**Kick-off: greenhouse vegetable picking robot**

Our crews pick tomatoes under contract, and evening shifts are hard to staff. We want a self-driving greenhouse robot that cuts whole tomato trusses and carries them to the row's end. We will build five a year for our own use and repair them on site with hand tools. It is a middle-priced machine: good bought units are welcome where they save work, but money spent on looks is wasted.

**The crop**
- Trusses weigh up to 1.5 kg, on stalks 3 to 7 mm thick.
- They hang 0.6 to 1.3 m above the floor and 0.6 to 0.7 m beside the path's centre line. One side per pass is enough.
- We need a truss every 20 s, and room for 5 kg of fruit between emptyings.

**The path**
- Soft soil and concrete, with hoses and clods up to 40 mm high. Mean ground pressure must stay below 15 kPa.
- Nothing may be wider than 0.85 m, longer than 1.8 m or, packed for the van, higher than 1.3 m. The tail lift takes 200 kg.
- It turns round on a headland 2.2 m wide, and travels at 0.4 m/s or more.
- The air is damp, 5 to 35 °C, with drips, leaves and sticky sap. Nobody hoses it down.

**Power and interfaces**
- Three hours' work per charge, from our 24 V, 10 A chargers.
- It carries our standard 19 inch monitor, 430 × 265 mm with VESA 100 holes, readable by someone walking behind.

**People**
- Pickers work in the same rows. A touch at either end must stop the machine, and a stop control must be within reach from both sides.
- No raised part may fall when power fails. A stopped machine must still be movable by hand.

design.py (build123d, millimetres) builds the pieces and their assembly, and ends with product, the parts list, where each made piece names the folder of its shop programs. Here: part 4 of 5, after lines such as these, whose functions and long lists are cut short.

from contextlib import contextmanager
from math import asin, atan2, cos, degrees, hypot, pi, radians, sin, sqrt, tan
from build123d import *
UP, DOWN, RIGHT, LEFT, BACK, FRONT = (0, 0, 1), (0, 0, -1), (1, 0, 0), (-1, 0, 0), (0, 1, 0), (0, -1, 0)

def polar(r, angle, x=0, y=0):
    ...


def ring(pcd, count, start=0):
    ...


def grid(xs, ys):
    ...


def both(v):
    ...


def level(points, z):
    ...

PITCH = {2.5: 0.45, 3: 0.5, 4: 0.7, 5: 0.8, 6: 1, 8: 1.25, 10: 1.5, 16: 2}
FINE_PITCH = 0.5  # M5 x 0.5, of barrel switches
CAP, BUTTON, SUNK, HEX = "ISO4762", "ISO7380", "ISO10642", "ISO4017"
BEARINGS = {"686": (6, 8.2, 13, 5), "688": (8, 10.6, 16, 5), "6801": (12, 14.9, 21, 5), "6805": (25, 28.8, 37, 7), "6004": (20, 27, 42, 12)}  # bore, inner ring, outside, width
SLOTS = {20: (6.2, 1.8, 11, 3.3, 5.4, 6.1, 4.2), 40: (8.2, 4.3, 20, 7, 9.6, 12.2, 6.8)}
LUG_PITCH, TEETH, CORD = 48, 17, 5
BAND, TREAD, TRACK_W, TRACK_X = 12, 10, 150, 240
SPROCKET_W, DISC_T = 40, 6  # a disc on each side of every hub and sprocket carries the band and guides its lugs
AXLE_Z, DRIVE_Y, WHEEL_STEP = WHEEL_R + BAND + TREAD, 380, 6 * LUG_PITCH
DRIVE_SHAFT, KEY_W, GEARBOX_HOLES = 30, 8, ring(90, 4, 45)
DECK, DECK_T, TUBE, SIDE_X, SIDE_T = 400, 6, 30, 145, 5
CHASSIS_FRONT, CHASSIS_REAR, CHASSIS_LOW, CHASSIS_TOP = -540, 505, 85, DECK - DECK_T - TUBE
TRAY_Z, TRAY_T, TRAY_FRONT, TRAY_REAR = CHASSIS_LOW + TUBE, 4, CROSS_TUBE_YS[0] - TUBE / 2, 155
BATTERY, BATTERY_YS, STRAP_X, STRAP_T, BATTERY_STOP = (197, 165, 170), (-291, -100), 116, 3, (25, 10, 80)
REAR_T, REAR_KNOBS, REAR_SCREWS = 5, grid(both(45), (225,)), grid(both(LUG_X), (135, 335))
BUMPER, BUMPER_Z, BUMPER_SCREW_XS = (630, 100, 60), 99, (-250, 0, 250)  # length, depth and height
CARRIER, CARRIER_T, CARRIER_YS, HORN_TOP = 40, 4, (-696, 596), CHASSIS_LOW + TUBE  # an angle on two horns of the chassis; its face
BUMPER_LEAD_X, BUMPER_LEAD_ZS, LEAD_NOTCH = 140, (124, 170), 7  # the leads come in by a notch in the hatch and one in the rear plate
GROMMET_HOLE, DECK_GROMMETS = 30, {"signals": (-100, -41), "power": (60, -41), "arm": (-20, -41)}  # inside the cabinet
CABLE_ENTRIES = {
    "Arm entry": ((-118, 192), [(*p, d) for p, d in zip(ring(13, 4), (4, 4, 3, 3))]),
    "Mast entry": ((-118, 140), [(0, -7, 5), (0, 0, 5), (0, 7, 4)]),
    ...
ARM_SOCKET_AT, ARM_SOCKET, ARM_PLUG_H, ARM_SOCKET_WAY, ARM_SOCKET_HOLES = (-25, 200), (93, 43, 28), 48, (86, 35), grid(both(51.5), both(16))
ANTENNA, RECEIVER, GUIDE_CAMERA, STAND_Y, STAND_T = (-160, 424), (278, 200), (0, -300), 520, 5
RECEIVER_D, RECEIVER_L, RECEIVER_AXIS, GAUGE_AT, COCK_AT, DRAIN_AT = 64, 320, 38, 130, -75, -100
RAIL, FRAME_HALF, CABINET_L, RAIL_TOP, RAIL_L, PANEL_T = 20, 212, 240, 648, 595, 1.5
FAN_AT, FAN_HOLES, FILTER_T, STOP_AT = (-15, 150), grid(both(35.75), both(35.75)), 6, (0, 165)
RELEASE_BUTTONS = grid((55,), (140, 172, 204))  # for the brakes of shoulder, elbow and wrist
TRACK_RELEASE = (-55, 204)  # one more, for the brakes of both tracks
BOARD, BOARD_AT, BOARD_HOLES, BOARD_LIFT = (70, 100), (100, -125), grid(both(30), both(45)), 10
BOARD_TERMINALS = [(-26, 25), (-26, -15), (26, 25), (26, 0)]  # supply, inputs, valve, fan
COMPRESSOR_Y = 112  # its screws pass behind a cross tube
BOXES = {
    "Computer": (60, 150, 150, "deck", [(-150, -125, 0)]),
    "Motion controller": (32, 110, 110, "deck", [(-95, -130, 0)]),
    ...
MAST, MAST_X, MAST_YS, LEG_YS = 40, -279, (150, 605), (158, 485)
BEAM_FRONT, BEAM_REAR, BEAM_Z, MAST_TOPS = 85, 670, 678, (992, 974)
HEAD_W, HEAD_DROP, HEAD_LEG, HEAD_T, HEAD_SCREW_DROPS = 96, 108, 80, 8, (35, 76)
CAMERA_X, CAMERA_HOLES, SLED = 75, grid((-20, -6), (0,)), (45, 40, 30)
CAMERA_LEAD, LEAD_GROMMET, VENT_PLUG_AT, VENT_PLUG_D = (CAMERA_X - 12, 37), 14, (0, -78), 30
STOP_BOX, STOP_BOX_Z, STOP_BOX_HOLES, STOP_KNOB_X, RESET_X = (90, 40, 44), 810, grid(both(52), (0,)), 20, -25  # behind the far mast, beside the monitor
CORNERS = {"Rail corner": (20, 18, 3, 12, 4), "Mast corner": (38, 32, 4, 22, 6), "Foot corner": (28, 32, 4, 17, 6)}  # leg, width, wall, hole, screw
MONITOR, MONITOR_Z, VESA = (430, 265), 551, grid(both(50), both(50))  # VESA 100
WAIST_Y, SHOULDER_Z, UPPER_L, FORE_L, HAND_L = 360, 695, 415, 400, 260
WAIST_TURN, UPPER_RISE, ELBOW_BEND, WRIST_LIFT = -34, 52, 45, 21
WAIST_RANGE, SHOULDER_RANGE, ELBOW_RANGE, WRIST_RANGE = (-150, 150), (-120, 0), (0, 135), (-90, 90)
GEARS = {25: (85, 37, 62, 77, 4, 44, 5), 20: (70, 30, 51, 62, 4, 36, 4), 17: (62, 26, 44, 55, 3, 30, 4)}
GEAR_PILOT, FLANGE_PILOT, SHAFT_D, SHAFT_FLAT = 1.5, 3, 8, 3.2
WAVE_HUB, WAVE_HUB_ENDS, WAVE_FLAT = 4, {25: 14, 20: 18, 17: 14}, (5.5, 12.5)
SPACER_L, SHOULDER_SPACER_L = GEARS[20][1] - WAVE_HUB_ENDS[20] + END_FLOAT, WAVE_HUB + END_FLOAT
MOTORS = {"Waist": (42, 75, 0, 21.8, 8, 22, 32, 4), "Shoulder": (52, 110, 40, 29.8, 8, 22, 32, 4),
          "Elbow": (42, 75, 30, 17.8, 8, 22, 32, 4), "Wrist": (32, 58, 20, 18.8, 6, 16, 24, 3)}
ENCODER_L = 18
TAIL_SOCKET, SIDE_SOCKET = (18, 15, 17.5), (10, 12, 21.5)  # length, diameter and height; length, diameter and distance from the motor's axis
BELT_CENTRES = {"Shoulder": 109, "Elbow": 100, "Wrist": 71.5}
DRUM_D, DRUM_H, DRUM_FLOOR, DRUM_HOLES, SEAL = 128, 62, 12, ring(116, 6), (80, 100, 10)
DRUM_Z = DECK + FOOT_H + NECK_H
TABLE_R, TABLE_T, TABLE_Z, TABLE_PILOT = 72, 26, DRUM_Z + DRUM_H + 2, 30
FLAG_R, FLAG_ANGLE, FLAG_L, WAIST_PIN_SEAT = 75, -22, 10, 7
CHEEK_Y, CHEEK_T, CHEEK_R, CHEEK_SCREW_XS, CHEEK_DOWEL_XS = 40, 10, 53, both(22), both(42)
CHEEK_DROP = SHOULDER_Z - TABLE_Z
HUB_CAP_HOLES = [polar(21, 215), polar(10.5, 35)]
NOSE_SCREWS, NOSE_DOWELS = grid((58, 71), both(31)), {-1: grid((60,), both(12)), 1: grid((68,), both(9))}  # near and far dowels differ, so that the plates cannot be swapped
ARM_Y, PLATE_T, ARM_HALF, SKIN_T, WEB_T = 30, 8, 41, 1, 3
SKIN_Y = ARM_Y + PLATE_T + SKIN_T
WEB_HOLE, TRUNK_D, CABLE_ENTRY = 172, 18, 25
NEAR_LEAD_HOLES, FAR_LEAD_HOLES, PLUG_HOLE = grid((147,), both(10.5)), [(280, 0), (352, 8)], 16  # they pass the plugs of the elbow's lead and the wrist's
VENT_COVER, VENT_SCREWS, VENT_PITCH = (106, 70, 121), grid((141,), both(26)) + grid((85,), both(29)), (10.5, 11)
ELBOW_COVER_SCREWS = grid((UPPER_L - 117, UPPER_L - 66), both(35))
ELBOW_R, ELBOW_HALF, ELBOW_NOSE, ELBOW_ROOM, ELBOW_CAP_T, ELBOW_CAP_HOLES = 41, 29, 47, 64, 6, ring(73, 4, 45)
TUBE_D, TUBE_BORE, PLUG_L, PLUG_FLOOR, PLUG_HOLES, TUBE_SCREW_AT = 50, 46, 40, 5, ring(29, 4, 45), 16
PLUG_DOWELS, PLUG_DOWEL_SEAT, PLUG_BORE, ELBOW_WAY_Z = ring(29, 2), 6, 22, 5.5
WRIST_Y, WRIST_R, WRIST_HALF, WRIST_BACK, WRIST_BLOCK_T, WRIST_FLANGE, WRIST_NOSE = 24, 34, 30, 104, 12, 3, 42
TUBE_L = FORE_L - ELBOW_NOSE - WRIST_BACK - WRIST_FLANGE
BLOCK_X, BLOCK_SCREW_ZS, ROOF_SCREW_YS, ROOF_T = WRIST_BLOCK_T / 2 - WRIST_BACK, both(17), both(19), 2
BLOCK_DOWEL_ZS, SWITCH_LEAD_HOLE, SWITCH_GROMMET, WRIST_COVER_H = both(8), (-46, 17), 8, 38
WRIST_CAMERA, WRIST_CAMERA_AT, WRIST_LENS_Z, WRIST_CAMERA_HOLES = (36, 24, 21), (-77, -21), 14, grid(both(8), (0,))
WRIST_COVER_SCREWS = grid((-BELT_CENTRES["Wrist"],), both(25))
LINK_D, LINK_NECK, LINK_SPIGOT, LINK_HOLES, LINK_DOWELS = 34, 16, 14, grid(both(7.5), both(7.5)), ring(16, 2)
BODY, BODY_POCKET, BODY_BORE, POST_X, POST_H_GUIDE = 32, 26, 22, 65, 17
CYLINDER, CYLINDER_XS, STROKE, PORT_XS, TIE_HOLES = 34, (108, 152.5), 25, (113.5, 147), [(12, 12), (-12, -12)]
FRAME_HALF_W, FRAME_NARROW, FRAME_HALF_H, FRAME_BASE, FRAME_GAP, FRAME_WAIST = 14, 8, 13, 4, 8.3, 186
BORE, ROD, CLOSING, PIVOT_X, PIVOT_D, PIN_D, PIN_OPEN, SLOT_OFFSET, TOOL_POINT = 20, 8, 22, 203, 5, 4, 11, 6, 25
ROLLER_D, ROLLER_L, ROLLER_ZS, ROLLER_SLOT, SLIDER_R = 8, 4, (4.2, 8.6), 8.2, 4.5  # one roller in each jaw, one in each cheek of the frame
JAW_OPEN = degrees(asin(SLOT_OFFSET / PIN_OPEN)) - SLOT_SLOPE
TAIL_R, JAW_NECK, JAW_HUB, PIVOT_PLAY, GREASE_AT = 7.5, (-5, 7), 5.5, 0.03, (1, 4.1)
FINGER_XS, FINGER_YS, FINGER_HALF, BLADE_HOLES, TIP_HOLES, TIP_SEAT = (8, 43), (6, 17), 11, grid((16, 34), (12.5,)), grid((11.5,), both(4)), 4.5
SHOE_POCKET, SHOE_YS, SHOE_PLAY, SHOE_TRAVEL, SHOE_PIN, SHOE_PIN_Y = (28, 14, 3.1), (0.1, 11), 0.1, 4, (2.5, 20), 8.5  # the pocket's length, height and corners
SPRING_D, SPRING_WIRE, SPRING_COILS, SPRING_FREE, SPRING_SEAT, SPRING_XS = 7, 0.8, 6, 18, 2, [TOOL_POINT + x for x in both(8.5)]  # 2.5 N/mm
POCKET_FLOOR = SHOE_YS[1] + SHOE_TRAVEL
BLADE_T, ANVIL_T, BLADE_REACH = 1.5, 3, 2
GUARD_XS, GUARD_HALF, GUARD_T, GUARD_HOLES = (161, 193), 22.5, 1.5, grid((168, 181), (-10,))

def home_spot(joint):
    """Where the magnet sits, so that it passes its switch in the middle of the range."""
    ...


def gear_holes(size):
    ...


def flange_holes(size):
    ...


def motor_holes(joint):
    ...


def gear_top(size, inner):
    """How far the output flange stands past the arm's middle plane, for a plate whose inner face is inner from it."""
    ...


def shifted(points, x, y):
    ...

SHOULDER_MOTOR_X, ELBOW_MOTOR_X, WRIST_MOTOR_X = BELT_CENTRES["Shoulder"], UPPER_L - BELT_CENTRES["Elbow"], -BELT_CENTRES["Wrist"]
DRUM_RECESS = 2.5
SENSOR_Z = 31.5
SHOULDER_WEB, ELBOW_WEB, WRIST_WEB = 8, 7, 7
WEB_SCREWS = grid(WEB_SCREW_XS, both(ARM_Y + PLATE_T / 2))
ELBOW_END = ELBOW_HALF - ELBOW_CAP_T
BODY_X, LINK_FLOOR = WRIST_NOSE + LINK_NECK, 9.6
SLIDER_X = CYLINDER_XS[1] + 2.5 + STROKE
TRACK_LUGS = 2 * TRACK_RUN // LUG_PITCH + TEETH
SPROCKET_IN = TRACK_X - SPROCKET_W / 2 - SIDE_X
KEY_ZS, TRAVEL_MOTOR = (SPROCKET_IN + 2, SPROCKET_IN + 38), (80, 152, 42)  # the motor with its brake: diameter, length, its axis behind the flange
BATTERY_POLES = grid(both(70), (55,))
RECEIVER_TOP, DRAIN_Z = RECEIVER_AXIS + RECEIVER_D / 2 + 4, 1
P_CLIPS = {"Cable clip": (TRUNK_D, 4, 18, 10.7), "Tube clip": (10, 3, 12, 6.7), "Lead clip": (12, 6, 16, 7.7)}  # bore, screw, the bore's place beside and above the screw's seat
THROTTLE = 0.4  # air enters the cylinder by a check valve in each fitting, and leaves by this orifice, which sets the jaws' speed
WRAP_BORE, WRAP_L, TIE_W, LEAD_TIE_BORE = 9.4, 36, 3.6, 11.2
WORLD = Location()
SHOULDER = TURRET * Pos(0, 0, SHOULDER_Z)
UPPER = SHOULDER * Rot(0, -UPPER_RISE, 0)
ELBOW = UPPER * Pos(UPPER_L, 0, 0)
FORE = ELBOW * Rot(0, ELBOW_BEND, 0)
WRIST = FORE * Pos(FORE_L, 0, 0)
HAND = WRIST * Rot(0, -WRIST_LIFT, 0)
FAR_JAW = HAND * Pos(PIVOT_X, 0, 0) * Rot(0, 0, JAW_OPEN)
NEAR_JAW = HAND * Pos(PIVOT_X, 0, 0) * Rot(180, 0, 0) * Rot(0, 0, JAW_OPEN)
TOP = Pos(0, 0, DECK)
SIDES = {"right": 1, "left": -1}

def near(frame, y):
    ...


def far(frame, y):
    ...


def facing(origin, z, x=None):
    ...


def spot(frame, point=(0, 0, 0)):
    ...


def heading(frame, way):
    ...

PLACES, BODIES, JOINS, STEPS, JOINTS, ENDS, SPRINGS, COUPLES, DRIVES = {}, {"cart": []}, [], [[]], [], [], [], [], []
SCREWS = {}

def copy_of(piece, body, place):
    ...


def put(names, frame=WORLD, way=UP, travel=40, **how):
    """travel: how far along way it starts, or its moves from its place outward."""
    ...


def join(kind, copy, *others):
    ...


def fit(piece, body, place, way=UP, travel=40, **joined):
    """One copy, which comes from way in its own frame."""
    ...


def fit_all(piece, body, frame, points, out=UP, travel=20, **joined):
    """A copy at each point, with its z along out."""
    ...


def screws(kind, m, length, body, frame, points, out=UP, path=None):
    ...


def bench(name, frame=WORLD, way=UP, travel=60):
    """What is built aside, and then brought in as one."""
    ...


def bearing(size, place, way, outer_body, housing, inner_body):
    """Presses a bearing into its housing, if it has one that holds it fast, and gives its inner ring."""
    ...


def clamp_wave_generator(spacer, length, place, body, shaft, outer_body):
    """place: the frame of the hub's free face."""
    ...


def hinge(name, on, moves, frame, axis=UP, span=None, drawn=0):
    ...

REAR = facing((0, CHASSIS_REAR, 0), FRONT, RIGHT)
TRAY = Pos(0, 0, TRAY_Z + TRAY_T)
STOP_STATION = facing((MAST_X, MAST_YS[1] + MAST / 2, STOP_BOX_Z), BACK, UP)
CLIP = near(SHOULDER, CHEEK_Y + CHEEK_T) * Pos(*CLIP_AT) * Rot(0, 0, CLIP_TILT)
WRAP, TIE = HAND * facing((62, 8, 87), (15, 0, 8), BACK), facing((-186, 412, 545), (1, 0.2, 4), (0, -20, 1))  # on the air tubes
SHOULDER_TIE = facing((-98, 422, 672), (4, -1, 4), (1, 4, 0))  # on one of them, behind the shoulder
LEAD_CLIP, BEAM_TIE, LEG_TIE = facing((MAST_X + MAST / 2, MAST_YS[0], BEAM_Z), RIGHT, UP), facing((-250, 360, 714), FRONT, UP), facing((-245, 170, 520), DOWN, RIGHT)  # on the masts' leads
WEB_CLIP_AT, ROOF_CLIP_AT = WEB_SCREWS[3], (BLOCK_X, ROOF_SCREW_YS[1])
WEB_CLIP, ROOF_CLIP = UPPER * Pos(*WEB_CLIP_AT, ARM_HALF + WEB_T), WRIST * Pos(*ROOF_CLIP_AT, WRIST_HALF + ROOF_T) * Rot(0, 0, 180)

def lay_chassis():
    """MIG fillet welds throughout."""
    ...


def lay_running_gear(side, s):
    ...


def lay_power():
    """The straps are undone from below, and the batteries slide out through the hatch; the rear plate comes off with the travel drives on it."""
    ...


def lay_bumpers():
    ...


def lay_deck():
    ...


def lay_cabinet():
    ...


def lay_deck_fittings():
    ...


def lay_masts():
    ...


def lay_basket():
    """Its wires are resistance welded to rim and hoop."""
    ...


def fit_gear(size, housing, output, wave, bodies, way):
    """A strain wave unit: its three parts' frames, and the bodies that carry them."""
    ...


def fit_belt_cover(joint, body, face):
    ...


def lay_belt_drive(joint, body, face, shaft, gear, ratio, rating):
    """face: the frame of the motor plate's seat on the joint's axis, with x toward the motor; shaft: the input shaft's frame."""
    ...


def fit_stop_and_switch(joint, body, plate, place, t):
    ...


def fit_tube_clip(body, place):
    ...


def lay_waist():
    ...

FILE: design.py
def lay_shoulder():
    drum_at, seat_y, top = far(UPPER, 0), -CHEEK_Y - GEAR_PILOT, gear_top(25, CHEEK_Y)
    shaft_at, near_at, far_at = far(UPPER, CHEEK_Y + CHEEK_T), near(SHOULDER, CHEEK_Y), far(SHOULDER, CHEEK_Y)
    foot = CHEEK_DROP - TABLE_T / 2
    with bench("shoulder", near_at, travel=30):
        drum = fit("Shoulder drum", "upper arm", drum_at)
        fit_all("Magnet", "upper arm", drum_at, [(*home_spot("Shoulder"), CHEEK_Y - 3)], glue=drum)
        for s in both(1):
            fit_all("Dowel 5x12", "upper arm", drum_at, level(NOSE_DOWELS[s], s * (ARM_Y - 7)), (0, 0, s), press=drum)
        bearing("688", shaft_at * Pos(0, 0, -5), UP, "upper arm", drum, "shoulder input")
        shaft = fit("Shoulder shaft", "shoulder input", shaft_at, DOWN, 110)
        gear = fit_gear(25, far(SHOULDER, seat_y) * Rot(0, 0, 30), far(UPPER, seat_y), far(UPPER, seat_y), ("turret", "upper arm", "shoulder input"), DOWN)
        screws(CAP, 5, 16, "upper arm", drum_at, level(flange_holes(25), top + SHOULDER_WEB))
        clamp_wave_generator("Shoulder spacer", SHOULDER_SPACER_L, near(UPPER, -seat_y - WAVE_HUB), "shoulder input", shaft, "turret")
        fit("Near cheek", "turret", near_at, travel=20)
        screws(SUNK, 4, 16, "turret", near_at, level(ring(GEARS[25][3], 6, 30), CHEEK_T))
        fit("Hub cap", "turret", near_at * Pos(0, 0, CHEEK_T))
        screws(BUTTON, 3, 8, "turret", near_at, level(HUB_CAP_HOLES, CHEEK_T + 2))
    screws(SUNK, 6, 20, "turret", near_at, level(grid(CHEEK_SCREW_XS, (-foot,)), CHEEK_T))
    fit("Cable clip", "turret", CLIP)
    screws(BUTTON, 4, 8, "turret", CLIP, [(0, 0, 1.5)])
    join("press", drum, bearing("6805", far_at, UP, "turret", None, "upper arm"))
    with bench("far cheek", far_at, travel=35):
        plate = fit("Far cheek", "turret", far_at)
        fit_stop_and_switch("Shoulder", "turret", plate, far_at, CHEEK_T)
    screws(SUNK, 6, 20, "turret", far_at, level(grid(CHEEK_SCREW_XS, (foot,)), CHEEK_T))
    hinge("shoulder", "turret", "upper arm", SHOULDER, BACK, SHOULDER_RANGE, -UPPER_RISE)
    return gear, shaft_at


def lay_geared_plate(joint, size, plate_piece, plate_at, parent, child, bodies, inner_y, web):
    """A near plate with its input shaft, gear and drum; gives the gear, the shaft's frame and the drum."""
    name, seat_y, top = joint.lower(), -inner_y - GEAR_PILOT, gear_top(size, inner_y)
    shaft_at, drum_at = near(parent, inner_y + PLATE_T), far(child, 0)
    plate = fit(plate_piece, bodies[0], plate_at)
    bearing("688", shaft_at * Pos(0, 0, -5), UP, bodies[0], plate, f"{name} input")
    shaft = fit(f"{joint} shaft", f"{name} input", shaft_at, DOWN, 30)
    gear = fit_gear(size, far(parent, seat_y), far(child, seat_y), far(parent, seat_y), (*bodies, f"{name} input"), UP)
    screws(SUNK, GEARS[size][4], 12, bodies[0], shaft_at, level(gear_holes(size), 0))
    clamp_wave_generator("Gear spacer", SPACER_L, far(parent, seat_y + WAVE_HUB_ENDS[size]), f"{name} input", shaft, bodies[1])
    nose, dowels = (ELBOW_NOSE, PLUG_DOWELS) if joint == "Elbow" else (WRIST_NOSE, LINK_DOWELS)
    with bench(f"{name} drum", drum_at, travel=45):
        drum = fit(f"{joint} drum", bodies[1], drum_at)
        fit_all("Dowel 4x10", bodies[1], drum_at, [(nose - PLUG_DOWEL_SEAT, u, v) for u, v in dowels], RIGHT, press=drum)
    screws(CAP, 4, 16, bodies[1], drum_at, level(flange_holes(size), top + web))
    return gear, shaft_at, drum


def lay_upper_arm(shoulder_gear, shoulder_shaft):
    near_at, far_at, body = near(UPPER, ARM_Y), far(UPPER, ARM_Y), "upper arm"
    with bench("elbow", near_at, travel=30):
        gear, shaft_at, _ = lay_geared_plate("Elbow", 20, "Near plate", near_at, ELBOW, FORE, (body, "forearm"), ARM_Y, ELBOW_WEB)
        cap_at = far(FORE, ELBOW_END)
        cap = fit("Elbow cap", "forearm", cap_at)
        screws(SUNK, 3, 12, "forearm", cap_at, level(ELBOW_CAP_HOLES, ELBOW_CAP_T))
        fit("Cable bush", "forearm", cap_at, press=cap)
        fit_all("Magnet", "forearm", cap_at, [(*home_spot("Elbow"), ELBOW_CAP_T - 2)], glue=cap)
    screws(SUNK, 5, 20, body, near_at, level(NOSE_SCREWS, PLATE_T))
    skin = fit("Near skin", body, near_at * Pos(0, 0, PLATE_T))
    fit_all("Arm grommet", body, near(UPPER, SKIN_Y), level(NEAR_LEAD_HOLES, 0), press=skin)
    join("press", cap, bearing("6805", far(ELBOW, ARM_Y), UP, body, None, "forearm"))
    with bench("far plate", far_at, travel=30):
        plate = fit("Far plate", body, far_at)
        fit_stop_and_switch("Elbow", body, plate, far(ELBOW, ARM_Y), PLATE_T)
    screws(SUNK, 5, 20, body, far_at, level(NOSE_SCREWS, PLATE_T))
    skin = fit("Far skin", body, far_at * Pos(0, 0, PLATE_T))
    fit_all("Arm grommet", body, far(UPPER, SKIN_Y), level(FAR_LEAD_HOLES, 0), press=skin)
    lay_belt_drive("Shoulder", body, far(UPPER, SKIN_Y), shoulder_shaft, shoulder_gear, -121, {"rated": 60, "peak": 110, "speed": 45, "brake": True})
    lay_belt_drive("Elbow", body, near(ELBOW, SKIN_Y) * Rot(0, 0, 180), shaft_at, gear, 100, {"rated": 28, "peak": 57, "speed": 60, "brake": True})
    # The leads are drawn in now, plug first, while the motors' tails and the arm's top and bottom are open. Their split grommets and bush lift out to let the plugs by.
    with bench("vented cover", near_at, travel=VENT_COVER[2]):
        cover = fit("Vented cover", body, near(UPPER, SKIN_Y))
        fit_all("Insert M3", body, near(UPPER, SKIN_Y), level(VENT_SCREWS, 0), DOWN, press=cover)  # set in hot
    screws(CAP, 3, 16, body, near_at, level(VENT_SCREWS, 0), DOWN, 2 * SKIN_Y + 10)
    fit_belt_cover("Shoulder", body, far(UPPER, SKIN_Y))
    fit_belt_cover("Elbow", body, near(ELBOW, SKIN_Y) * Rot(0, 0, 180))
    for turn in (0, 180):
        place = UPPER * Rot(turn, 0, 0) * Pos(0, 0, ARM_HALF)
        fit("Arm web", body, place, travel=15)
        screws(BUTTON, 3, 8, body, place, level([p for p in WEB_SCREWS if turn or p != WEB_CLIP_AT], WEB_T))
    fit_tube_clip(body, WEB_CLIP)
    fit("Elbow motor cover", body, far(UPPER, SKIN_Y), travel=70)
    screws(CAP, 3, 10, body, far(UPPER, SKIN_Y), level(ELBOW_COVER_SCREWS, 3))
    hinge("elbow", body, "forearm", ELBOW, BACK, ELBOW_RANGE, ELBOW_BEND)


def lay_forearm():
    body, root = "forearm", FORE * facing((ELBOW_NOSE, 0, 0), RIGHT, UP)
    end, near_at, far_at = WRIST * facing((-WRIST_BACK, 0, 0), RIGHT, BACK), near(WRIST, WRIST_Y), far(WRIST, WRIST_Y)
    plug = fit("Tube plug", body, root)
    screws(CAP, 4, 12, body, root, level(PLUG_HOLES, PLUG_FLOOR))
    tube = fit("Forearm tube", body, root, travel=PLUG_L + 5, glue=plug)
    with bench("wrist block", end, travel=PLUG_L + 5):
        wrist_block = fit("Wrist block", body, end)
        fit_all("Dowel 4x10", body, end, level(PLUG_DOWELS, PLUG_DOWEL_SEAT - WRIST_FLANGE), DOWN, press=wrist_block)
        for s in both(1):
            fit_all("Dowel 5x12", body, end, [(s * (WRIST_Y - 7), y, WRIST_BLOCK_T / 2) for y in BLOCK_DOWEL_ZS], (s, 0, 0), press=wrist_block)
        fit("Tube plug", body, end * Pos(0, 0, -WRIST_FLANGE) * Rot(180, 0, 0), glue=tube)  # it cures in a jig that holds the wrist's axis parallel to the elbow's
        screws(CAP, 4, 16, body, end, level(PLUG_HOLES, -WRIST_FLANGE - PLUG_FLOOR), DOWN)
    for angle in range(0, 360, 90):
        screws(BUTTON, 4, 6, body, root, [(*polar(TUBE_D / 2, angle), z) for z in (TUBE_SCREW_AT, TUBE_L - TUBE_SCREW_AT)], (*polar(1, angle), 0))
    with bench("wrist", near_at):
        gear, shaft_at, drum = lay_geared_plate("Wrist", 17, "Near wrist cheek", near_at, WRIST, HAND, (body, "hand"), WRIST_Y, WRIST_WEB)
        fit_all("Magnet", "hand", far(HAND, 0), [(*home_spot("Wrist"), WRIST_Y - 3)], glue=drum)
    screws(SUNK, 4, 16, body, near_at, level(grid((BLOCK_X,), BLOCK_SCREW_ZS), PLATE_T))
    join("press", drum, bearing("6801", far_at, UP, body, None, "hand"))
    with bench("far wrist cheek", far_at):
        plate = fit("Far wrist cheek", body, far_at)
        fit_stop_and_switch("Wrist", body, plate, far_at, PLATE_T)
        fit("Wrist grommet", body, far_at * Pos(*SWITCH_LEAD_HOLE, PLATE_T), press=plate)
    screws(SUNK, 4, 16, body, far_at, level(grid((BLOCK_X,), BLOCK_SCREW_ZS), PLATE_T))
    lay_belt_drive("Wrist", body, near(WRIST, WRIST_Y + PLATE_T) * Rot(0, 0, 180), shaft_at, gear, 100, {"rated": 12, "peak": 30, "speed": 90, "brake": True})
    fit_belt_cover("Wrist", body, near(WRIST, WRIST_Y + PLATE_T) * Rot(0, 0, 180))
    fit("Wrist motor cover", body, far_at * Pos(WRIST_MOTOR_X, 0, PLATE_T))
    screws(CAP, 3, 10, body, far_at, level(WRIST_COVER_SCREWS, PLATE_T + 3))
    roof = WRIST * Pos(0, 0, WRIST_HALF)
    with bench("wrist roof", roof):
        fit("Wrist roof", body, roof)
        fit("Wrist camera", body, roof * Pos(*WRIST_CAMERA_AT, ROOF_T))
        screws(BUTTON, 3, 6, body, roof, level(shifted(WRIST_CAMERA_HOLES, *WRIST_CAMERA_AT), 0), DOWN)
    screws(BUTTON, 3, 8, body, roof, [(BLOCK_X, ROOF_SCREW_YS[0], ROOF_T)])
    fit_tube_clip(body, ROOF_CLIP)
    hinge("wrist", body, "hand", WRIST, BACK, WRIST_RANGE, -WRIST_LIFT)


def lay_jaw(side, place, tip):
    body, shoe_body = f"{side} jaw", f"{side} shoe"
    with bench(body, place, travel=30):
        jaw = fit("Jaw", body, place)
        with bench(shoe_body, place, FRONT, 20):
            shoe = fit("Jaw pad", shoe_body, place)
            springs = fit_all("Shoe spring", body, place, [(x, SPRING_SEAT, 0) for x in SPRING_XS], BACK)
        pin = fit("Dowel 2.5x20", body, place * Pos(TOOL_POINT, SHOE_PIN_Y, -SHOE_PIN[1] / 2), travel=25, press=jaw)
        fit(tip, body, place, RIGHT)
        screws(CAP, 2.5, 8, body, place, [(FINGER_XS[1] + TIP_SEAT, y, z) for y, z in TIP_HOLES], RIGHT)
        screws(BUTTON, 3, 6, body, place, [(GREASE_AT[0], FINGER_YS[1], GREASE_AT[1])], BACK)
        if side == "far":
            fit("Blade", body, place * Pos(0, 0, FINGER_HALF))
            screws(CAP, 2.5, 5, body, place, level(BLADE_HOLES, FINGER_HALF + BLADE_T))
        else:
            fit("Anvil", body, place * Pos(0, 0, -FINGER_HALF - ANVIL_T), DOWN)
            screws(CAP, 2.5, 6, body, place, level(BLADE_HOLES, -FINGER_HALF - ANVIL_T), DOWN)
    hinge(body, "hand", body, place, UP, (0, JAW_OPEN), JAW_OPEN)
    JOINTS.append({"name": shoe_body, "type": "slide", "on": body, "moves": shoe_body, "at": spot(place, (TOOL_POINT, SHOE_PIN_Y, 0)), "axis": heading(place, BACK), "range": [0, SHOE_TRAVEL]})
    ENDS.extend({"joint": shoe_body, "at": at, "between": [shoe, other]} for at, other in ((0, pin), (SHOE_TRAVEL, jaw)))
    SPRINGS.extend({"copy": spring, "from": [shoe_body, spot(place, (x, SPRING_SEAT, 0))], "to": [body, spot(place, (x, POCKET_FLOOR, 0))]} for spring, x in zip(springs, SPRING_XS))


def lay_gripper():
    link, half, pin_x = HAND * facing((WRIST_NOSE, 0, 0), RIGHT, UP), FRAME_HALF_H, PIVOT_X - PIN_OPEN
    fit("Wrist link", "hand", link)
    screws(CAP, 4, 16, "hand", link, level(LINK_HOLES, LINK_FLOOR))
    with bench("gripper", HAND, RIGHT, 25):
        fit("Gripper body", "hand", link * Pos(0, 0, LINK_NECK))
        cylinder = [copy_of("Cylinder", "hand", HAND), copy_of("Piston rod", "piston", HAND)]
        put(cylinder, HAND, RIGHT)
        slider = fit("Slider", "piston", HAND, RIGHT)
        frame = fit("Jaw frame", "hand", HAND, RIGHT, 50)
        screws(CAP, 4, 60, "hand", HAND, [(CYLINDER_XS[1] + FRAME_BASE, y, z) for y, z in TIE_HOLES], RIGHT)
        with bench("jaws", HAND, RIGHT, 60):
            lay_jaw("far", FAR_JAW, "Far finger tip")
            lay_jaw("near", NEAR_JAW, "Finger tip")
        fit("Pivot pin", "hand", HAND * Pos(PIVOT_X, 0, -12), travel=28, press=frame)
        fit("Hardened pin", "piston", HAND * Pos(pin_x, 0, -12), travel=28, press=slider)
        for z, s in grid(ROLLER_ZS, both(1)):
            fit_all("Roller", "piston", HAND, [(pin_x, 0, s * z)], (0, 0, s))  # greased
        fit("Jaw guard", "hand", HAND * Rot(0, 0, -90), DOWN)
        screws(CAP, 2.5, 6, "hand", HAND, [(x, -y, -half - GUARD_T) for x, y in GUARD_HOLES], DOWN)
        fit("Top guard", "hand", HAND * Pos(0, 0, half))
        screws(CAP, 2.5, 6, "hand", HAND, level(GUARD_HOLES, half + GUARD_T))
        fit_all("Air fitting", "hand", HAND, level(grid(PORT_XS, (0,)), CYLINDER / 2))
    screws(BUTTON, 3, 8, "hand", HAND, [(POST_X, 0, -BODY / 2)], DOWN)
    fit("Guide post", "hand", HAND * Pos(POST_X, 0, BODY / 2))
    screws(BUTTON, 3, 25, "hand", HAND, [(POST_X, 0, BODY / 2 + POST_H_GUIDE)])
    JOINTS.append({"name": "grip", "type": "slide", "on": "hand", "moves": "piston", "at": spot(HAND, (SLIDER_X, 0, 0)), "axis": heading(HAND, LEFT), "range": [0, CLOSING]})
    ENDS.append({"joint": "grip", "at": CLOSING, "between": ["Blade-1", "Anvil-1"]})
    DRIVES.append({"joint": "grip", "by": cylinder, "rated": 158, "peak": 188, "speed": 60})


def lay_ties():
    put([copy_of("Tube wrap", "hand", WRAP)], in_place="wound")
    ties = (("Cable tie", "hand", WRAP * Pos(0, 0, -TIE_W - 3)), ("White tie", "cart", TIE), ("White tie", "cart", SHOULDER_TIE), ("Lead tie", "cart", BEAM_TIE), ("Lead tie", "cart", LEG_TIE))
    put([copy_of(*tie) for tie in ties], in_place="tied")


def lay_out():
    lay_chassis()
    sprockets = [lay_running_gear(side, s) for side, s in SIDES.items()]
    lay_power()
    lay_bumpers()
    lay_deck()
    lay_cabinet()
    lay_deck_fittings()
    lay_waist()
    lay_upper_arm(*lay_shoulder())
    lay_forearm()
    lay_gripper()
    lay_masts()
    lay_ties()
    lay_basket()
    return sprockets


def copies(piece, shape):
    return [place * shape for place in PLACES[piece]]


# ---- What the pieces are
ALU, SHEET_ALU, PROFILE_ALU, STEEL = "aluminium 6061-T6", "aluminium 5052-H32", "aluminium 6063-T6", "mild steel S235"
WHITE, BLACK, GREY, BRIGHT = "#ecebe4 paint", "#17171a paint", "#5b5862 paint", "aluminium"
MADE = {
    (STEEL, BLACK): ["Chassis side", "Outrigger", "Cross tube", "Tray", "Axle pad", "Arm pad", "Tapped lug", "Deck boss", "Battery stop", "Battery strap", "Monitor stand"],
    ("steel DC01", "zinc steel"): ["Camera fork"],
    ("steel C45", "zinc steel"): ["Stub axle"],
    (STEEL, "zinc steel"): ["Axle sleeve", "End washer", "Sprocket washer"],
    ("acetal (POM)", "black plastic"): ["Far finger tip"],
    ("acetal (POM)", "white plastic"): ["Home flag", "Guide post", "Finger tip", "Anvil"],
    (SHEET_ALU, GREY): ["Deck"],
    (SHEET_ALU, WHITE): ["Lid", "End panel", "Fan panel", "Vent panel", "Camera floor", "Hood", "Hood back", "Near skin", "Far skin", "Wrist roof"],
    (SHEET_ALU, BLACK): ["Rear plate", "Side cover", "Battery hatch", "Belly pan", "Track wheel", "Sprocket guard", "Arm web", "Motor plate", "Wrist motor plate"],
    (SHEET_ALU, BRIGHT): ["Hub cap"],
    (PROFILE_ALU, BRIGHT): ["Post", "Cross rail", "Left rail", "Right rail", "Leg", "Beam", "Near mast", "Far mast", "Camera sled"],
    (PROFILE_ALU, WHITE): ["Head bracket"],
    (PROFILE_ALU, BLACK): ["Bumper carrier"],
    (ALU, BLACK): ["Sprocket", "Pedestal foot", "Pedestal head", "Turntable", "Near cheek", "Far cheek", "Near plate", "Far plate", "Near wrist cheek", "Far wrist cheek"],
    (ALU, BRIGHT): ["Wheel hub", "Waist drum", "Waist hub", "Tube plug", "Gripper body", "Guard strut"],
    (ALU, WHITE): ["Shoulder drum", "Elbow drum", "Elbow cap", "Wrist block", "Wrist drum", "Wrist link"],
    (ALU, "#3e3a42 paint"): ["Forearm tube"],
    ("aluminium 7075-T6", "black anodised aluminium"): ["Jaw pad"],
    ("stainless steel 303", "stainless steel"): ["Shoulder shaft", "Elbow shaft", "Wrist shaft", "Gear spacer", "Shoulder spacer"],
    ("stainless steel 304", "stainless steel"): ["Basket rim", "Basket hoop", "Short wire", "Long wire", "Jaw guard", "Shoe spring"],
    ("stainless steel 420", "stainless steel"): ["Blade", "Roller", "Jaw frame"],
    ("stainless steel 420", "dark grey steel"): ["Jaw"],
    ("brass C360", "brass"): ["Slider"],
    ("PA12", WHITE): ["Shoulder belt cover", "Elbow belt cover", "Wrist belt cover", "Vented cover", "Elbow motor cover", "Wrist motor cover"],
    ("phenolic laminate", "#a9805e plastic"): ["Top guard"],
    ("FR4", "green"): ["Interface board"],
}


def threads(d, mouths, way, length, male=False, pitch=None):
    return [{"male": male, "d": d, "pitch": pitch or PITCH[d], "from": list(p), "to": [v + length * w for v, w in zip(p, way)]} for p in mouths]


def unit(name, finish, grams, *its_threads, material="steel"):
    return {"bought": name, "finish": finish, "material": material, "grams": grams, **({"threads": sum(its_threads, [])} if its_threads else {})}


def bought_pieces():
    origin, black, grey, alu = [(0, 0, 0)], "black plastic", "grey plastic", "aluminium"
    knob = threads(22, origin, DOWN, 14, True, 1.5)
    gearmotor, cylinder = "brushless motor 24 V 400 W 1.27 N m with 80:1 bevel planetary gearbox, spring brake and encoder", f"compact air cylinder, bore {BORE}, stroke {STROKE}, double acting"
    station, connector = "latching emergency stop button, 2 NC, with a reset button in one box", "keyed modular connector size 16 B, IP65, 25 A a power pole"
    pieces = {name: {"bought": standard} for name, standard in {
        "Washer M16": "ISO7089 M16", "Stud M8x16": "ISO4026 M8x16", "Lock nut M16": "ISO7040 M16",
        "Thin nut M5": f"ISO4035 M5x{FINE_PITCH}", "Thin nut M8": "ISO4035 M8", "Thin nut M10": "ISO4035 M10", "Clinch nut M3": "CLINCH M3", "Insert M3": "INSERT M3x6", "Magnet": "MAGNET 4x2",
        **{f"Dowel {size}": f"ISO2338 {size}" for size in ("2.5x20", "4x10", "5x12", "6x12", "8x14")},
        **{f"Bearing {size} {part}": f"BEARING {size}" for size in BEARINGS for part in ("inner", "outer")}}.items()}
    pieces |= {name: {"bought": standard, "finish": "zinc steel"} for name, standard in SCREWS.items()}
    pieces |= {
        "Track": unit(f"rubber track belt {TRACK_W} wide, {TRACK_LUGS} drive lugs at {LUG_PITCH} pitch", "black rubber", 6600, material="rubber"),
        "Gearmotor case": unit(gearmotor, "grey paint", 5500, threads(8, level(GEARBOX_HOLES, 0), DOWN, 16)),
        "Gearmotor shaft": unit(gearmotor, "steel", 1500, threads(8, [(0, 0, SPROCKET_IN + SPROCKET_W - 0.5)], DOWN, 20)),
        "Key": unit("parallel key DIN 6885 A 8x7x36", "steel", 15),
        "Battery": unit("sealed lead battery 12 V 40 Ah with terminal covers", black, 12800, material="ABS"),
        "Battery pad": unit("self-adhesive foam strip 28x5", "black rubber", 5, material="foam"),
        "Hardened pin": unit("hardened and ground dowel pin ISO 8734 4x24", "steel", 2.4),
        "Pivot pin": unit("hardened and ground dowel pin ISO 8734 5x24", "steel", 3.7),
        "Computer": unit("fanless industrial computer 12 V 40 W", alu, 1500, material=alu),
        "Motion controller": unit("CANopen motion controller 24 V 5 W", grey, 350, material="ABS"),
        "Arm drive": unit("servo drive 24 V 10 A, 20 A peak, with two-channel safe torque off and brake output", "blue plastic", 280, material=alu),
        "Travel drive": unit("brushless motor drive 24 V 25 A, 50 A peak, with two-channel safe torque off, brake output and low-voltage cut-off", "blue plastic", 300, material=alu),
        "Converter": unit("DC/DC converter 24 V to 12 V 10 A", alu, 260, material=alu),
        "Safety relay": unit("two-channel safety relay 24 V, 4 NO and 1 NC, with feedback loop and monitored reset", "yellow plastic", 190, material="ABS"),
        "Bumper relay": unit("two-channel evaluation relay 24 V for two safety bumpers, 2 NO", "yellow plastic", 130, material="ABS"),
        "Bumper": unit("safety bumper 630x100x60, foam on an aluminium rail, with two-channel switching strip", "black rubber", 900,
                       threads(6, [(x, 0, 0) for x in BUMPER_SCREW_XS], BACK, 10), material="aluminium"),
        "Hatch seal": unit("self-adhesive foam strip 15x5, closed-cell EPDM", "black rubber", 4, material="foam"),
        "Wide washer M8": unit("thick hardened washer DIN 6340 M8", "zinc steel", 11),
        "Air valve": unit("5/2 solenoid valve 24 V 2 W, spring return", alu, 120, material=alu),
        "Dump valve": unit("3/2 solenoid exhaust valve 24 V 2 W, normally closed, with silencer", alu, 130, material=alu),
        "Air regulator": unit("air filter regulator 0.6 MPa with a pressure switch 0.65 to 0.8 MPa on its inlet", grey, 280, material=alu),
        "Compressor": unit("air compressor 24 V 90 W 0.8 MPa with check valve, on rubber mounts", black, 1800, material=alu),
        "Contactor": unit("DC contactor 24 V 100 A with mirror contact", black, 380, material="PA6"),
        "Precharge unit": unit("precharge unit 24 V, 2.2 ohm, with a 0.3 s delay for its contactor", alu, 80, material=alu),
        "Fuse holder": unit("covered holder with a 70 A main fuse and a 15 A charging fuse", black, 50, material="PA6"),
        "Fuse block": unit("covered blade fuse block, two banks and a negative bus, 32 V", black, 140, material="PA6"),
        "Negative bar": unit("covered busbar 100 A", black, 60, material="PA6"),
        "Arm connector": unit(connector, "grey paint", 170, material=alu),
        "Arm plug": unit(connector, "grey paint", 210, material=alu),
        "Release button": unit("guarded push button 22 mm 24 V, momentary, 2 change-over", black, 30, knob, material="PA6"),
        "Reset button": unit(station, "blue plastic", 10, material="PA6"),
        "Stop button": unit("latching emergency stop button 22 mm, 2 NC", "red plastic", 60, knob, material="PA6"),
        "Stop box": unit(station, "yellow plastic", 90, material="PC"),
        "Stop knob": unit(station, "red plastic", 20, material="PA6"),
        "Main switch": unit("battery isolator key switch 22 mm 24 V 100 A", black, 80, knob, material="PA6"),
        "Charge socket": unit("charging socket 22 mm 24 V 10 A", black, 40, knob, material="PA6"),
        "Panel nut": unit("panel nut M22x1.5", black, 4, threads(22, origin, UP, 5, pitch=1.5), material="PA6"),
        "Fan": unit("fan 80 mm 24 V 2 W", black, 80, threads(4, level(FAN_HOLES, 25), DOWN, 25), material="PBT-GF30"),
        "Fan filter": unit("filter cassette with mat for an 80 mm fan", black, 15, material="ABS"),
        "Spacer": unit("hexagon spacer M3x10, male and female", "brass", 2, threads(3, origin, DOWN, 6, True), threads(3, [(0, 0, BOARD_LIFT)], DOWN, 7), material="brass"),
        "Air receiver": unit("air receiver 0.8 l, 1 MPa", BLACK, 750, threads(10, level(grid((0,), (GAUGE_AT, COCK_AT)), RECEIVER_TOP), DOWN, 7, pitch=1),
                             threads(10, [(0, DRAIN_AT, DRAIN_Z)], UP, 7, pitch=1), material=alu),
        "Drain cock": unit("condensate drain cock M10x1", "brass", 25, threads(10, origin, DOWN, 7, True, 1), material="brass"),
        "Gauge": unit("pressure gauge 1 MPa, 48 mm", black, 60, threads(10, origin, DOWN, 7, True, 1)),
        "Gauge dial": unit("pressure gauge 1 MPa, 48 mm", "white plastic", 5, material="acrylic"),
        "Air cock": unit("ball valve tee with safety valve, M10x1", "brass", 110, threads(10, origin, DOWN, 7, True, 1), material="brass"),
        "Antenna": unit("dome WLAN antenna", black, 90, threads(10, origin, DOWN, 16, True), material="ABS"),
        "Monitor": unit("19 inch monitor 12 V 20 W, VESA 100", "#0e0e12 plastic", 2800, threads(4, level(VESA, 0), UP, 10), material="ABS"),
        "Guide camera": unit("line guidance camera 12 V 2 W", "#2b3566 paint", 110, threads(4, [(-30, 0, 0)], RIGHT, 9), threads(4, [(30, 0, 0)], LEFT, 9), material=alu),
        "Camera": unit("C-mount colour camera 12 V 3 W", BLACK, 130, threads(4, level(CAMERA_HOLES, 0), UP, 8), threads(25.4, [(0, 0, 20)], LEFT, 6, pitch=0.794), material=alu),
        "Lens": unit("C-mount lens 6 mm", BLACK, 110, threads(25.4, origin, DOWN, 4, True, 0.794), material=alu),
        "Wrist camera": unit("close-range camera 12 V 1 W", black, 35, threads(3, level(WRIST_CAMERA_HOLES, 0), UP, 6), material="ABS"),
        "Rail cap": unit("end cap for 2020 profile", black, 1, material="PA6"),
        "Beam cap": unit("end cap for 4040 profile", "#2c2a30 plastic", 6, material="PA6"),
        "Deck grommet": unit("rubber grommet for a 30 mm hole", "black rubber", 3, material="rubber"),
        "Camera grommet": unit("rubber grommet for a 14 mm hole", "black rubber", 0.8, material="rubber"),
        "Arm grommet": unit("long split rubber grommet for a 16 mm hole", "black rubber", 1.5, material="rubber"),
        "Wrist grommet": unit("long rubber grommet for an 8 mm hole", "black rubber", 0.6, material="rubber"),
        "Vent plug": unit("snap-in vent plug for a 30 mm hole", black, 3, material="PA6"),
        "Tube wrap": unit("spiral wrap band 10 mm", "white plastic", 1, material="HDPE") | {"flexible": True},
        "Cable tie": unit("cable tie 3.6 mm", black, 0.3, material="PA6"),
        "White tie": unit("white cable tie 3.6 x 100", "white plastic", 0.3, material="PA6"),
        "Lead tie": unit("white cable tie 3.6 x 140", "white plastic", 0.4, material="PA6"),
        "Lead clip": unit("steel P-clip 12 mm", "zinc steel", 9),
        "Cable bush": unit("split nylon cable bush 15x18x20", black, 1.5, material="PA6"),
        "Lip seal": unit("shaft seal DIN 3760 80x100x10", "black rubber", 35, material="rubber NBR"),
        "Home switch": unit("Hall proximity switch M5x0.5 24 V", "stainless steel", 2.5, threads(5, origin, UP, 16, True, FINE_PITCH)),
        "Waist switch": unit("inductive proximity switch 24 V, range 4 mm", black, 8, material="PA6"),
        "Tube clip": unit("P-clip 10 mm", "white plastic", 1.5, material="PA6"),
        "Cable clip": unit(f"P-clip for a {TRUNK_D} mm cable", "#5a1c28 plastic", 4, material="PA6"),
        "Cylinder": unit(cylinder, "#9b948f paint", 112, threads(5, level(grid(PORT_XS, (0,)), CYLINDER / 2), DOWN, 4.2), material=alu),
        "Piston rod": unit(cylinder, "stainless steel", 22, threads(4, [(SLIDER_X, 0, 0)], RIGHT, 5, True)),
        "Air fitting": unit(f"straight push-in fitting M5 for 4 mm tube, with check valve and {THROTTLE} mm meter-out throttle", "nickel", 3, threads(5, origin, DOWN, 3.5, True), material="brass"),
        "Gear pulley": unit("timing pulley 3GT 36 teeth for 9 mm, D-bore 8", alu, 29, material=alu),
    }
    pieces |= {name: unit("split cable entry IP65 for a 30 mm hole, with seals for leads of " + ", ".join(str(d) for *_, d in leads) + " mm", "black rubber", 7, material="rubber")
               for name, (_, leads) in CABLE_ENTRIES.items()}
    pieces |= {f"Lock washer M{m}": unit(f"serrated lock washer NF E 25-511 M{m}", "zinc steel", grams) for m, grams in ((3, 0.2), (4, 0.5))}
    pieces |= {f"Motor pulley {bore}": unit(f"timing pulley 3GT 18 teeth for 9 mm, D-bore {bore}", alu, 6, material=alu) for bore in (6, 8)}
    pieces |= {f"{joint} belt": unit(f"timing belt {length}-3GT-9", "black rubber", 7, material="rubber") for joint, length in zip(BELT_CENTRES, (300, 282, 225))}
    pieces |= {name: unit(f"die-cast corner bracket {leg}x{leg}x{w}", alu, round(leg * w / 35), material=alu) for name, (leg, w, *_) in CORNERS.items()}
    pieces |= {f"Slot nut {size} M{m}": unit(f"T-slot nut M{m} for {size}{size} profile", "zinc steel", size * size // 130, threads(m, [(0, 0, -size / 40)], DOWN, SLOTS[size][5] - 0.8 - size / 40))
               for size, m in ((20, 4), (40, 6), (40, 8))}
    for size, ratio, grams in ((25, 120, (700, 280, 160)), (20, 100, (380, 180, 100)), (17, 100, (280, 130, 70))):
        name, (_, length, _, _, m, _, flange_m) = f"strain wave reducer size {size}, {ratio}:1, flat unit with crossed roller bearing and seal", GEARS[size]
        pieces[f"Circular spline {size}"] = unit(name, "steel", grams[0], threads(m, level(gear_holes(size), 0), UP, 10))
        pieces[f"Flexspline {size}"] = unit(name, "steel", grams[1], threads(flange_m, level(flange_holes(size), length), DOWN, 10))
        pieces[f"Wave generator {size}"] = unit(name, "steel", grams[2])
    for joint, rating, grams in (("Waist", "90 W 0.29", 480), ("Shoulder", "150 W 0.48", 900), ("Elbow", "90 W 0.29", 480), ("Wrist", "30 W 0.1", 210)):
        _, _, brake, out, shaft, _, _, m = MOTORS[joint]
        name = f"brushless servo motor 24 V {rating} N m 3000 rpm with multi-turn absolute encoder" + (" and spring brake" if brake else "")
        pieces[f"{joint} stator"] = unit(name, BLACK, round(0.75 * grams), threads(m, level(motor_holes(joint), 0), DOWN, 9))
        pieces[f"{joint} rotor"] = unit(name, "steel", round(0.25 * grams), threads(shaft // 2, [(0, 0, out)], DOWN, 10))
        pieces[f"{joint} encoder"] = unit(name, black, 25, material="PA6")
        pieces |= {f"{joint} brake": unit(name, "zinc steel", round(0.3 * grams))} if brake else {}
    return pieces


def made_pieces():
    return {name: {"folder": name.lower().replace("far finger", "finger").replace(" ", "_"), "material": material, "finish": finish} for (material, finish), names in MADE.items() for name in names}


# ---- Cables and tubes
RED, LEAD, AIR = "red rubber", "black rubber", "#2fa8dc plastic"
FREE = 400  # the bend of a cable that hangs freely
MOTOR_LEADS = {"Shoulder": 8, "Elbow": 8, "Wrist": 7}  # hybrid cables with phases of 1.5, 1 and 0.5 mm2, for peaks of 14, 10 and 4 A


def cable(d, finish, *legs):
    """legs: world points on the cart, or [body, frame, point, ...]. Corners are rounded to 3.5 d, or to a point's fourth number."""
    corners = [(leg[0], Vector(spot(leg[1], p[:3])), p[3] if p[3:] else 3.5 * d)
               for leg in (leg if isinstance(leg, list) else ["cart", WORLD, leg] for leg in legs) for p in leg[2:]]
    runs = [b[1] - a[1] for a, b in zip(corners, corners[1:])]
    through = [(*corners[0][:2], runs[0])]
    for k, ((body, p, r), a, b) in enumerate(zip(corners[1:], runs, runs[1:]), 1):
        reach = min(r * tan(radians(a.get_angle(b)) / 2), a.length / (2 - (k == 1)), b.length / (2 - (k == len(runs) - 1)))
        through += [(body, p - a.normalized() * reach, a), (body, p + b.normalized() * reach, b)]
    through.append((*corners[-1][:2], runs[-1]))
    kept = [q for k, q in enumerate(through) if not k or (q[1] - through[k - 1][1]).length > 0.5]
    return {"d": d, "finish": finish, "through": [[body, [round(v, 2) for v in p], [round(v, 3) for v in way.normalized()]] for body, p, way in kept]}


def plug(name, end, rise, copy=0, aside=0):
    """The socket at one end of a box, and the point from which its lead comes straight in."""
    _, length, h, carrier, places = BOXES[name]
    x, y, turn = places[copy]
    frame = {"deck": TOP, "tray": TRAY, "rear": REAR * Pos(0, 0, REAR_T)}[carrier] * Pos(x, y, 0) * Rot(0, 0, turn)
    return [tuple(spot(frame, (0, end * length / 4 + aside, z))) for z in (h, h + rise)]


def into(*socket, **more):
    return plug(*socket, **more)[::-1]


def rise(grommet, dx, dy, *heights):
    x, y = DECK_GROMMETS[grommet]
    return [(x + dx, y + dy, z) for z in heights]


def sealed(entry, k, *heights):
    """The way of a lead through its seal in a cable entry."""
    (x, y), leads = CABLE_ENTRIES[f"{entry} entry"]
    return [(x + leads[k][0], y + leads[k][1], z) for z in heights]


def pole(battery, side, z):
    x, y = BATTERY_POLES[side]
    return [(x, BATTERY_YS[battery] + y, h) for h in (TRAY_Z + TRAY_T + BATTERY[2] + 10, z)]


def knob(k, dx, dz):
    x, z = REAR_KNOBS[k]
    return [(x + dx, y, z + dz) for y in (CHASSIS_REAR - 42, CHASSIS_REAR - 125)]

def terminal(k, z):
    x, y = BOARD_TERMINALS[k]
    return [(BOARD_AT[0] + x, BOARD_AT[1] + y, h) for h in (DECK + BOARD_LIFT + 1.6, z)]


def cabinet_way(k, *heights):
    """Eight leads round a ninth, through the cabinet's power grommet."""
    return rise("power", *(polar(8.3, 45 * k) if k else (0, 0)), *heights)


def arm_way(k, *heights):
    """The arm's three leads, and thin ones in the gaps between them, through the cabinet's third grommet."""
    return rise("arm", *(polar(5, 120 * k) if k < 3 else polar(9.5, 120 * k + (46 if k < 6 else 74))), *heights)


def bundle(k, clip, *xs):
    """The place of one of three lines in a tube clip."""
    _, _, y, z = P_CLIPS["Tube clip"]
    u, v = polar(2.5, 210 + 120 * k)
    return [clip] + [(x, u - y, z + v) for x in xs]


def power_leads():
    def fused(k, *way):
        return (*plug("Fuse block", -1, 62 + 9 * k, aside=5 * k - 12), *way)

    motor_d, _, behind = TRAVEL_MOTOR
    return [
        cable(9, RED, *pole(0, 0, 332), *pole(1, 1, 332)[::-1]),
        cable(9, RED, *pole(0, 1, 335), *into("Fuse holder", 1, 188)),
        cable(9, RED, *plug("Fuse holder", -1, 75, aside=4), (126, -290, 230), (126, 150, 235), (-20, 250, 235), *knob(0, 4, 4)[::-1]),
        cable(9, RED, *knob(0, -4, -4), *into("Contactor", 1, 45)),
        cable(9, RED, *plug("Contactor", -1, 60, aside=-3), *into("Contactor", -1, 60, 1, 3)),
        cable(3, RED, *plug("Contactor", -1, 25, 1, -7), *into("Precharge unit", -1, 49, aside=-4)),
        cable(3, RED, *plug("Precharge unit", -1, 39, aside=4), *into("Contactor", 1, 15, 1, -8)),
        cable(9, LEAD, *pole(1, 0, 335), (-30, 30, 335), *into("Negative bar", 1, 110)),
        cable(4, RED, *knob(1, 3, 0), (138, 160, 245), (138, -340, 200), *into("Fuse holder", -1, 40, aside=-4)),
        cable(4, LEAD, *knob(1, -3, 0), (60, 200, 250), *into("Negative bar", 1, 90, aside=-6)),
        *[cable(6, RED, *plug("Contactor", 1, 95 + 40 * k, 1, 6 * k - 3), *into("Travel drive", -1, 90, k, 4)) for k in (0, 1)],
        *[cable(6, LEAD, *plug("Negative bar", -1, 123 + 40 * k, aside=6 * k - 6), *into("Travel drive", -1, 100, k, 11)) for k in (0, 1)],
        *[cable(11, LEAD, *plug("Travel drive", 1, 60, k, 10), (s * (SIDE_X - behind), 230, 285), (s * (SIDE_X - behind), 230, AXLE_Z + motor_d / 2)) for k, s in enumerate((-1, 1))],
        cable(7, LEAD, *plug("Negative bar", -1, 195, aside=6), *cabinet_way(0, 345, 530), *into("Fuse block", 1, 80)),
        cable(6, RED, *plug("Contactor", 1, 160, 1, 9), *cabinet_way(1, 345, 540), *into("Fuse block", 1, 90, aside=-8)),
        cable(6, RED, *knob(0, -4, 4), (20, 60, 345), *cabinet_way(2, 345, 550), *into("Fuse block", 1, 100, aside=8)),
        cable(4, LEAD, *fused(0, *into("Safety relay", -1, 20, aside=-8))),
        cable(5, LEAD, *fused(1, *into("Converter", -1, 60))),
        cable(4, LEAD, *fused(2, *terminal(0, 525)[::-1])),
        cable(4, LEAD, *fused(3, *into("Motion controller", -1, 35, aside=-14))),
        cable(6, LEAD, *fused(4, *into("Arm drive", 1, 60, 3, 10))),
        *[cable(6, LEAD, *plug("Arm drive", 1, 25, k, 8), *into("Arm drive", 1, 25, k + 1, -12)) for k in range(3)],
        cable(5, LEAD, *plug("Converter", 1, 130), *into("Computer", -1, 40, aside=-15)),
        cable(4, LEAD, *fused(5, *cabinet_way(3, 560, 350), *sealed("Valve", 5, 350, 525), *into("Air regulator", 1, 35, aside=-4))),
        cable(4, LEAD, *plug("Air regulator", 1, 25, aside=2), *sealed("Valve", 2, 515, 270), (20, COMPRESSOR_Y, 270), (20, COMPRESSOR_Y, TRAY_Z + TRAY_T + 77)),
    ]


def signal_leads():
    def to_computer(dx, dy, aside):
        return (*rise("signals", dx, dy, 335, 585), *into("Computer", 1, 35, aside=aside))

    def along_the_beam(k):
        return ["cart", BEAM_TIE, (*polar(2.9, 120 * k), -20), (*polar(2.9, 120 * k), 20)]

    def down_the_leg(k):
        (u, v), (_, _, y, z) = polar(2.9, 120 * k), P_CLIPS["Lead clip"]
        return (["cart", LEAD_CLIP, (36, u - y, z + v), (-20, u - y, z + v)], (-244 + 9 * k, 172, 610, 120), ["cart", LEG_TIE, (u, v, -25, 120), (u, v, 20)],
                (-245, 170 + 7 * k, 425, 40), *sealed("Mast", k, 425, 335 - 7 * k))

    def release_button(k, dy, x, dz=0):
        y, z = (*RELEASE_BUTTONS, TRACK_RELEASE)[k]
        return [(u, y + dy - CABINET_L / 2, DECK + z + dz) for u in (FRAME_HALF + PANEL_T - 42, x)]

    def down_the_mast(k):
        head, (x, y) = Pos(MAST_X, MAST_YS[k], MAST_TOPS[k] + HEAD_T), CAMERA_LEAD
        return ["cart", head, (CAMERA_X - 48, 0, 53), (0, 0, 53), (0, y, 53), (x, y, 45), (x, y, -50), (32, 8, -130, FREE)]

    return [
        cable(5, LEAD, down_the_mast(0), (-254, 160, 760, FREE), *down_the_leg(0), *to_computer(-7, -3, -18)),
        cable(5, LEAD, down_the_mast(1), (-253, 590, 712, 80), along_the_beam(1), *down_the_leg(1), *to_computer(-7, 4, -9)),
        cable(6, LEAD, (-110, STAND_Y + STAND_T + 6, MONITOR_Z - 75), (-110, 495, MONITOR_Z - 75), (-60, 470, 450), *sealed("Monitor", 0, 450, 350), (100, 300, 350), *to_computer(0, 8, 0)),
        cable(4, LEAD, (GUIDE_CAMERA[0], GUIDE_CAMERA[1] + 16, DECK + 45), *sealed("Camera", 0, 455, 350), (-95, -120, 350), *to_computer(0, -8, 9)),
        cable(3, LEAD, (*ANTENNA, DECK - 16), (*ANTENNA, 372), (-105, ANTENNA[1], 372), (-105, 330, 340), *to_computer(7, -6, 18)),
        cable(4, LEAD, *plug("Computer", -1, 20, aside=10), *into("Motion controller", -1, 60, aside=-10)),
        cable(4, LEAD, *plug("Motion controller", -1, 20, aside=5), *into("Arm drive", -1, 40, 0, -12)),
        *[cable(4, LEAD, *plug("Arm drive", -1, 18, k, -4), *into("Arm drive", -1, 18, k + 1, -12)) for k in range(3)],
        cable(4, LEAD, *plug("Motion controller", 1, 50, aside=10), *cabinet_way(4, 570, 340), (0, 300, 305), *into("Travel drive", 1, 40, 0, -10)),
        cable(4, LEAD, *plug("Travel drive", -1, 20, 0, -10), *into("Travel drive", -1, 20, 1, -10)),
        cable(4, LEAD, *plug("Motion controller", 1, 35, aside=-10), *terminal(1, 545)[::-1]),
        cable(3, LEAD, *terminal(2, 530), *into("Safety relay", 1, 30, aside=13)),
        cable(3, LEAD, *plug("Safety relay", 1, 40, aside=3), *cabinet_way(7, 540, 357), *sealed("Valve", 1, 357, 460), *into("Air valve", -1, 30)),
        cable(3, LEAD, *plug("Safety relay", 1, 60, aside=-3), *cabinet_way(8, 560, 320), *sealed("Valve", 6, 320, 480), *into("Dump valve", 1, 30)),
        cable(3, LEAD, *plug("Safety relay", -1, 100, aside=-5), *into("Motion controller", 1, 90, aside=-5)),
        cable(3, LEAD, *terminal(3, 605), (-130, -105, 605), (-160, -105, 589), (25 - FRAME_HALF, -105, 589)),
        cable(4, LEAD, (FRAME_HALF + PANEL_T - 42, -CABINET_L / 2, DECK + STOP_AT[1]), (140, -CABINET_L / 2, DECK + STOP_AT[1]), (140, -155, 545), *into("Safety relay", -1, 30)),
        cable(4, LEAD, ["cart", STOP_STATION, (-STOP_BOX[0] / 2, 0, 25), (-70, 0, 25)], (-246, 650, 740), (-246, 600, 712, 30), along_the_beam(2), *down_the_leg(2),
              *cabinet_way(6, 335, 575), *into("Safety relay", 1, 50, aside=8)),
        cable(4, LEAD, (-BUMPER_LEAD_X, CARRIER_YS[0], BUMPER_LEAD_ZS[0]), (-BUMPER_LEAD_X, -30, BUMPER_LEAD_ZS[0]), (-BUMPER_LEAD_X, -30, 304), *arm_way(4, 304, 600), *into("Bumper relay", 1, 120, aside=6)),
        cable(4, LEAD, ["cart", Pos(-BUMPER_LEAD_X, 0, 0), (0, CARRIER_YS[1], BUMPER_LEAD_ZS[0]), (0, 550, BUMPER_LEAD_ZS[0]), (0, 530, BUMPER_LEAD_ZS[1]), (0, 470, BUMPER_LEAD_ZS[1]), (2, 445, 245), (2, 200, 245)],
              (-90, 130, 305), *arm_way(7, 305, 610), *into("Bumper relay", 1, 130, aside=-2)),
        cable(4, LEAD, *plug("Bumper relay", -1, 130), *into("Safety relay", -1, 110, aside=4)),
        cable(4, LEAD, *plug("Safety relay", 1, 25, aside=-8), *cabinet_way(5, 525, 328), *into("Contactor", 1, 110, aside=7)),
        cable(4, LEAD, *plug("Safety relay", -1, 120, aside=14), *arm_way(3, 615, 316), *into("Precharge unit", 1, 130, aside=4)),
        cable(4, LEAD, *plug("Precharge unit", 1, 75, aside=-4), *into("Contactor", -1, 51, 1, 9)),
        cable(3, LEAD, *plug("Safety relay", -1, 85, aside=-13), *into("Arm drive", 1, 95, 3, 0)),
        *[cable(3, LEAD, *plug("Arm drive", 1, 42, k, 0), *into("Arm drive", 1, 42, k + 1, -4)) for k in range(3)],
        cable(3, LEAD, *plug("Safety relay", 1, 18, aside=-13), (120, -75, 608), *arm_way(6, 608, 308), (20, 250, 295), *into("Travel drive", 1, 55, 0, -16)),
        cable(3, LEAD, *plug("Travel drive", -1, 30, 0, -16), *into("Travel drive", -1, 30, 1, -16)),
        *[cable(4, LEAD, *release_button(k, -4, 90), *into("Arm drive", 1, z + DECK - 490, k + 1, 16)) for k, (_, z) in enumerate(RELEASE_BUTTONS)],
        cable(3, LEAD, *plug("Safety relay", -1, 104, aside=9), (130, -110, 604), *release_button(2, 1, 130)[::-1]),
        *[cable(3, LEAD, *release_button(k, 5, 155), *release_button(k + 1, 5, 155)[::-1]) for k in range(2)],
        cable(3, LEAD, *release_button(2, 0, 140, 6), *release_button(3, 1, 140)[::-1]),
        cable(4, LEAD, *release_button(3, -4, 90), *arm_way(8, 530, 304), *into("Travel drive", 1, 55, 0, -4)),
        cable(4, LEAD, *plug("Travel drive", -1, 40, 0, -21), *into("Travel drive", -1, 40, 1, -21)),
        *[cable(d, LEAD, *plug("Arm drive", -1, 70 + 12 * k, k + 1, 10), *arm_way(k, 560 + 12 * k, 325),
                *[(ARM_SOCKET_AT[0] + 24 * (1 - k), ARM_SOCKET_AT[1], z) for z in (325, DECK - DECK_T - 4)]) for k, d in enumerate(MOTOR_LEADS.values())],
        cable(7, LEAD, (0, WAIST_Y, DRUM_Z + DRUM_RECESS - MOTORS["Waist"][1] - ENCODER_L - TAIL_SOCKET[2]), (0, WAIST_Y, 350), *rise("signals", 0, 0, 350, 550), *into("Arm drive", -1, 60, 0, 10)),
        cable(3, LEAD, (*polar(DRUM_D / 2 + 3, FLAG_ANGLE, 0, WAIST_Y), DRUM_Z + SENSOR_Z - 6), (*polar(DRUM_D / 2 + 4, FLAG_ANGLE, 0, WAIST_Y), 532), (62, 420, 525, 60), (-50, 425, 525, 60),
              (-100, 360, 495, 60), (-115, 340, 420, 60), *sealed("Arm", 3, 420, 342), *rise("signals", 8, 2, 342, 530), *into("Motion controller", 1, 20)),
    ]
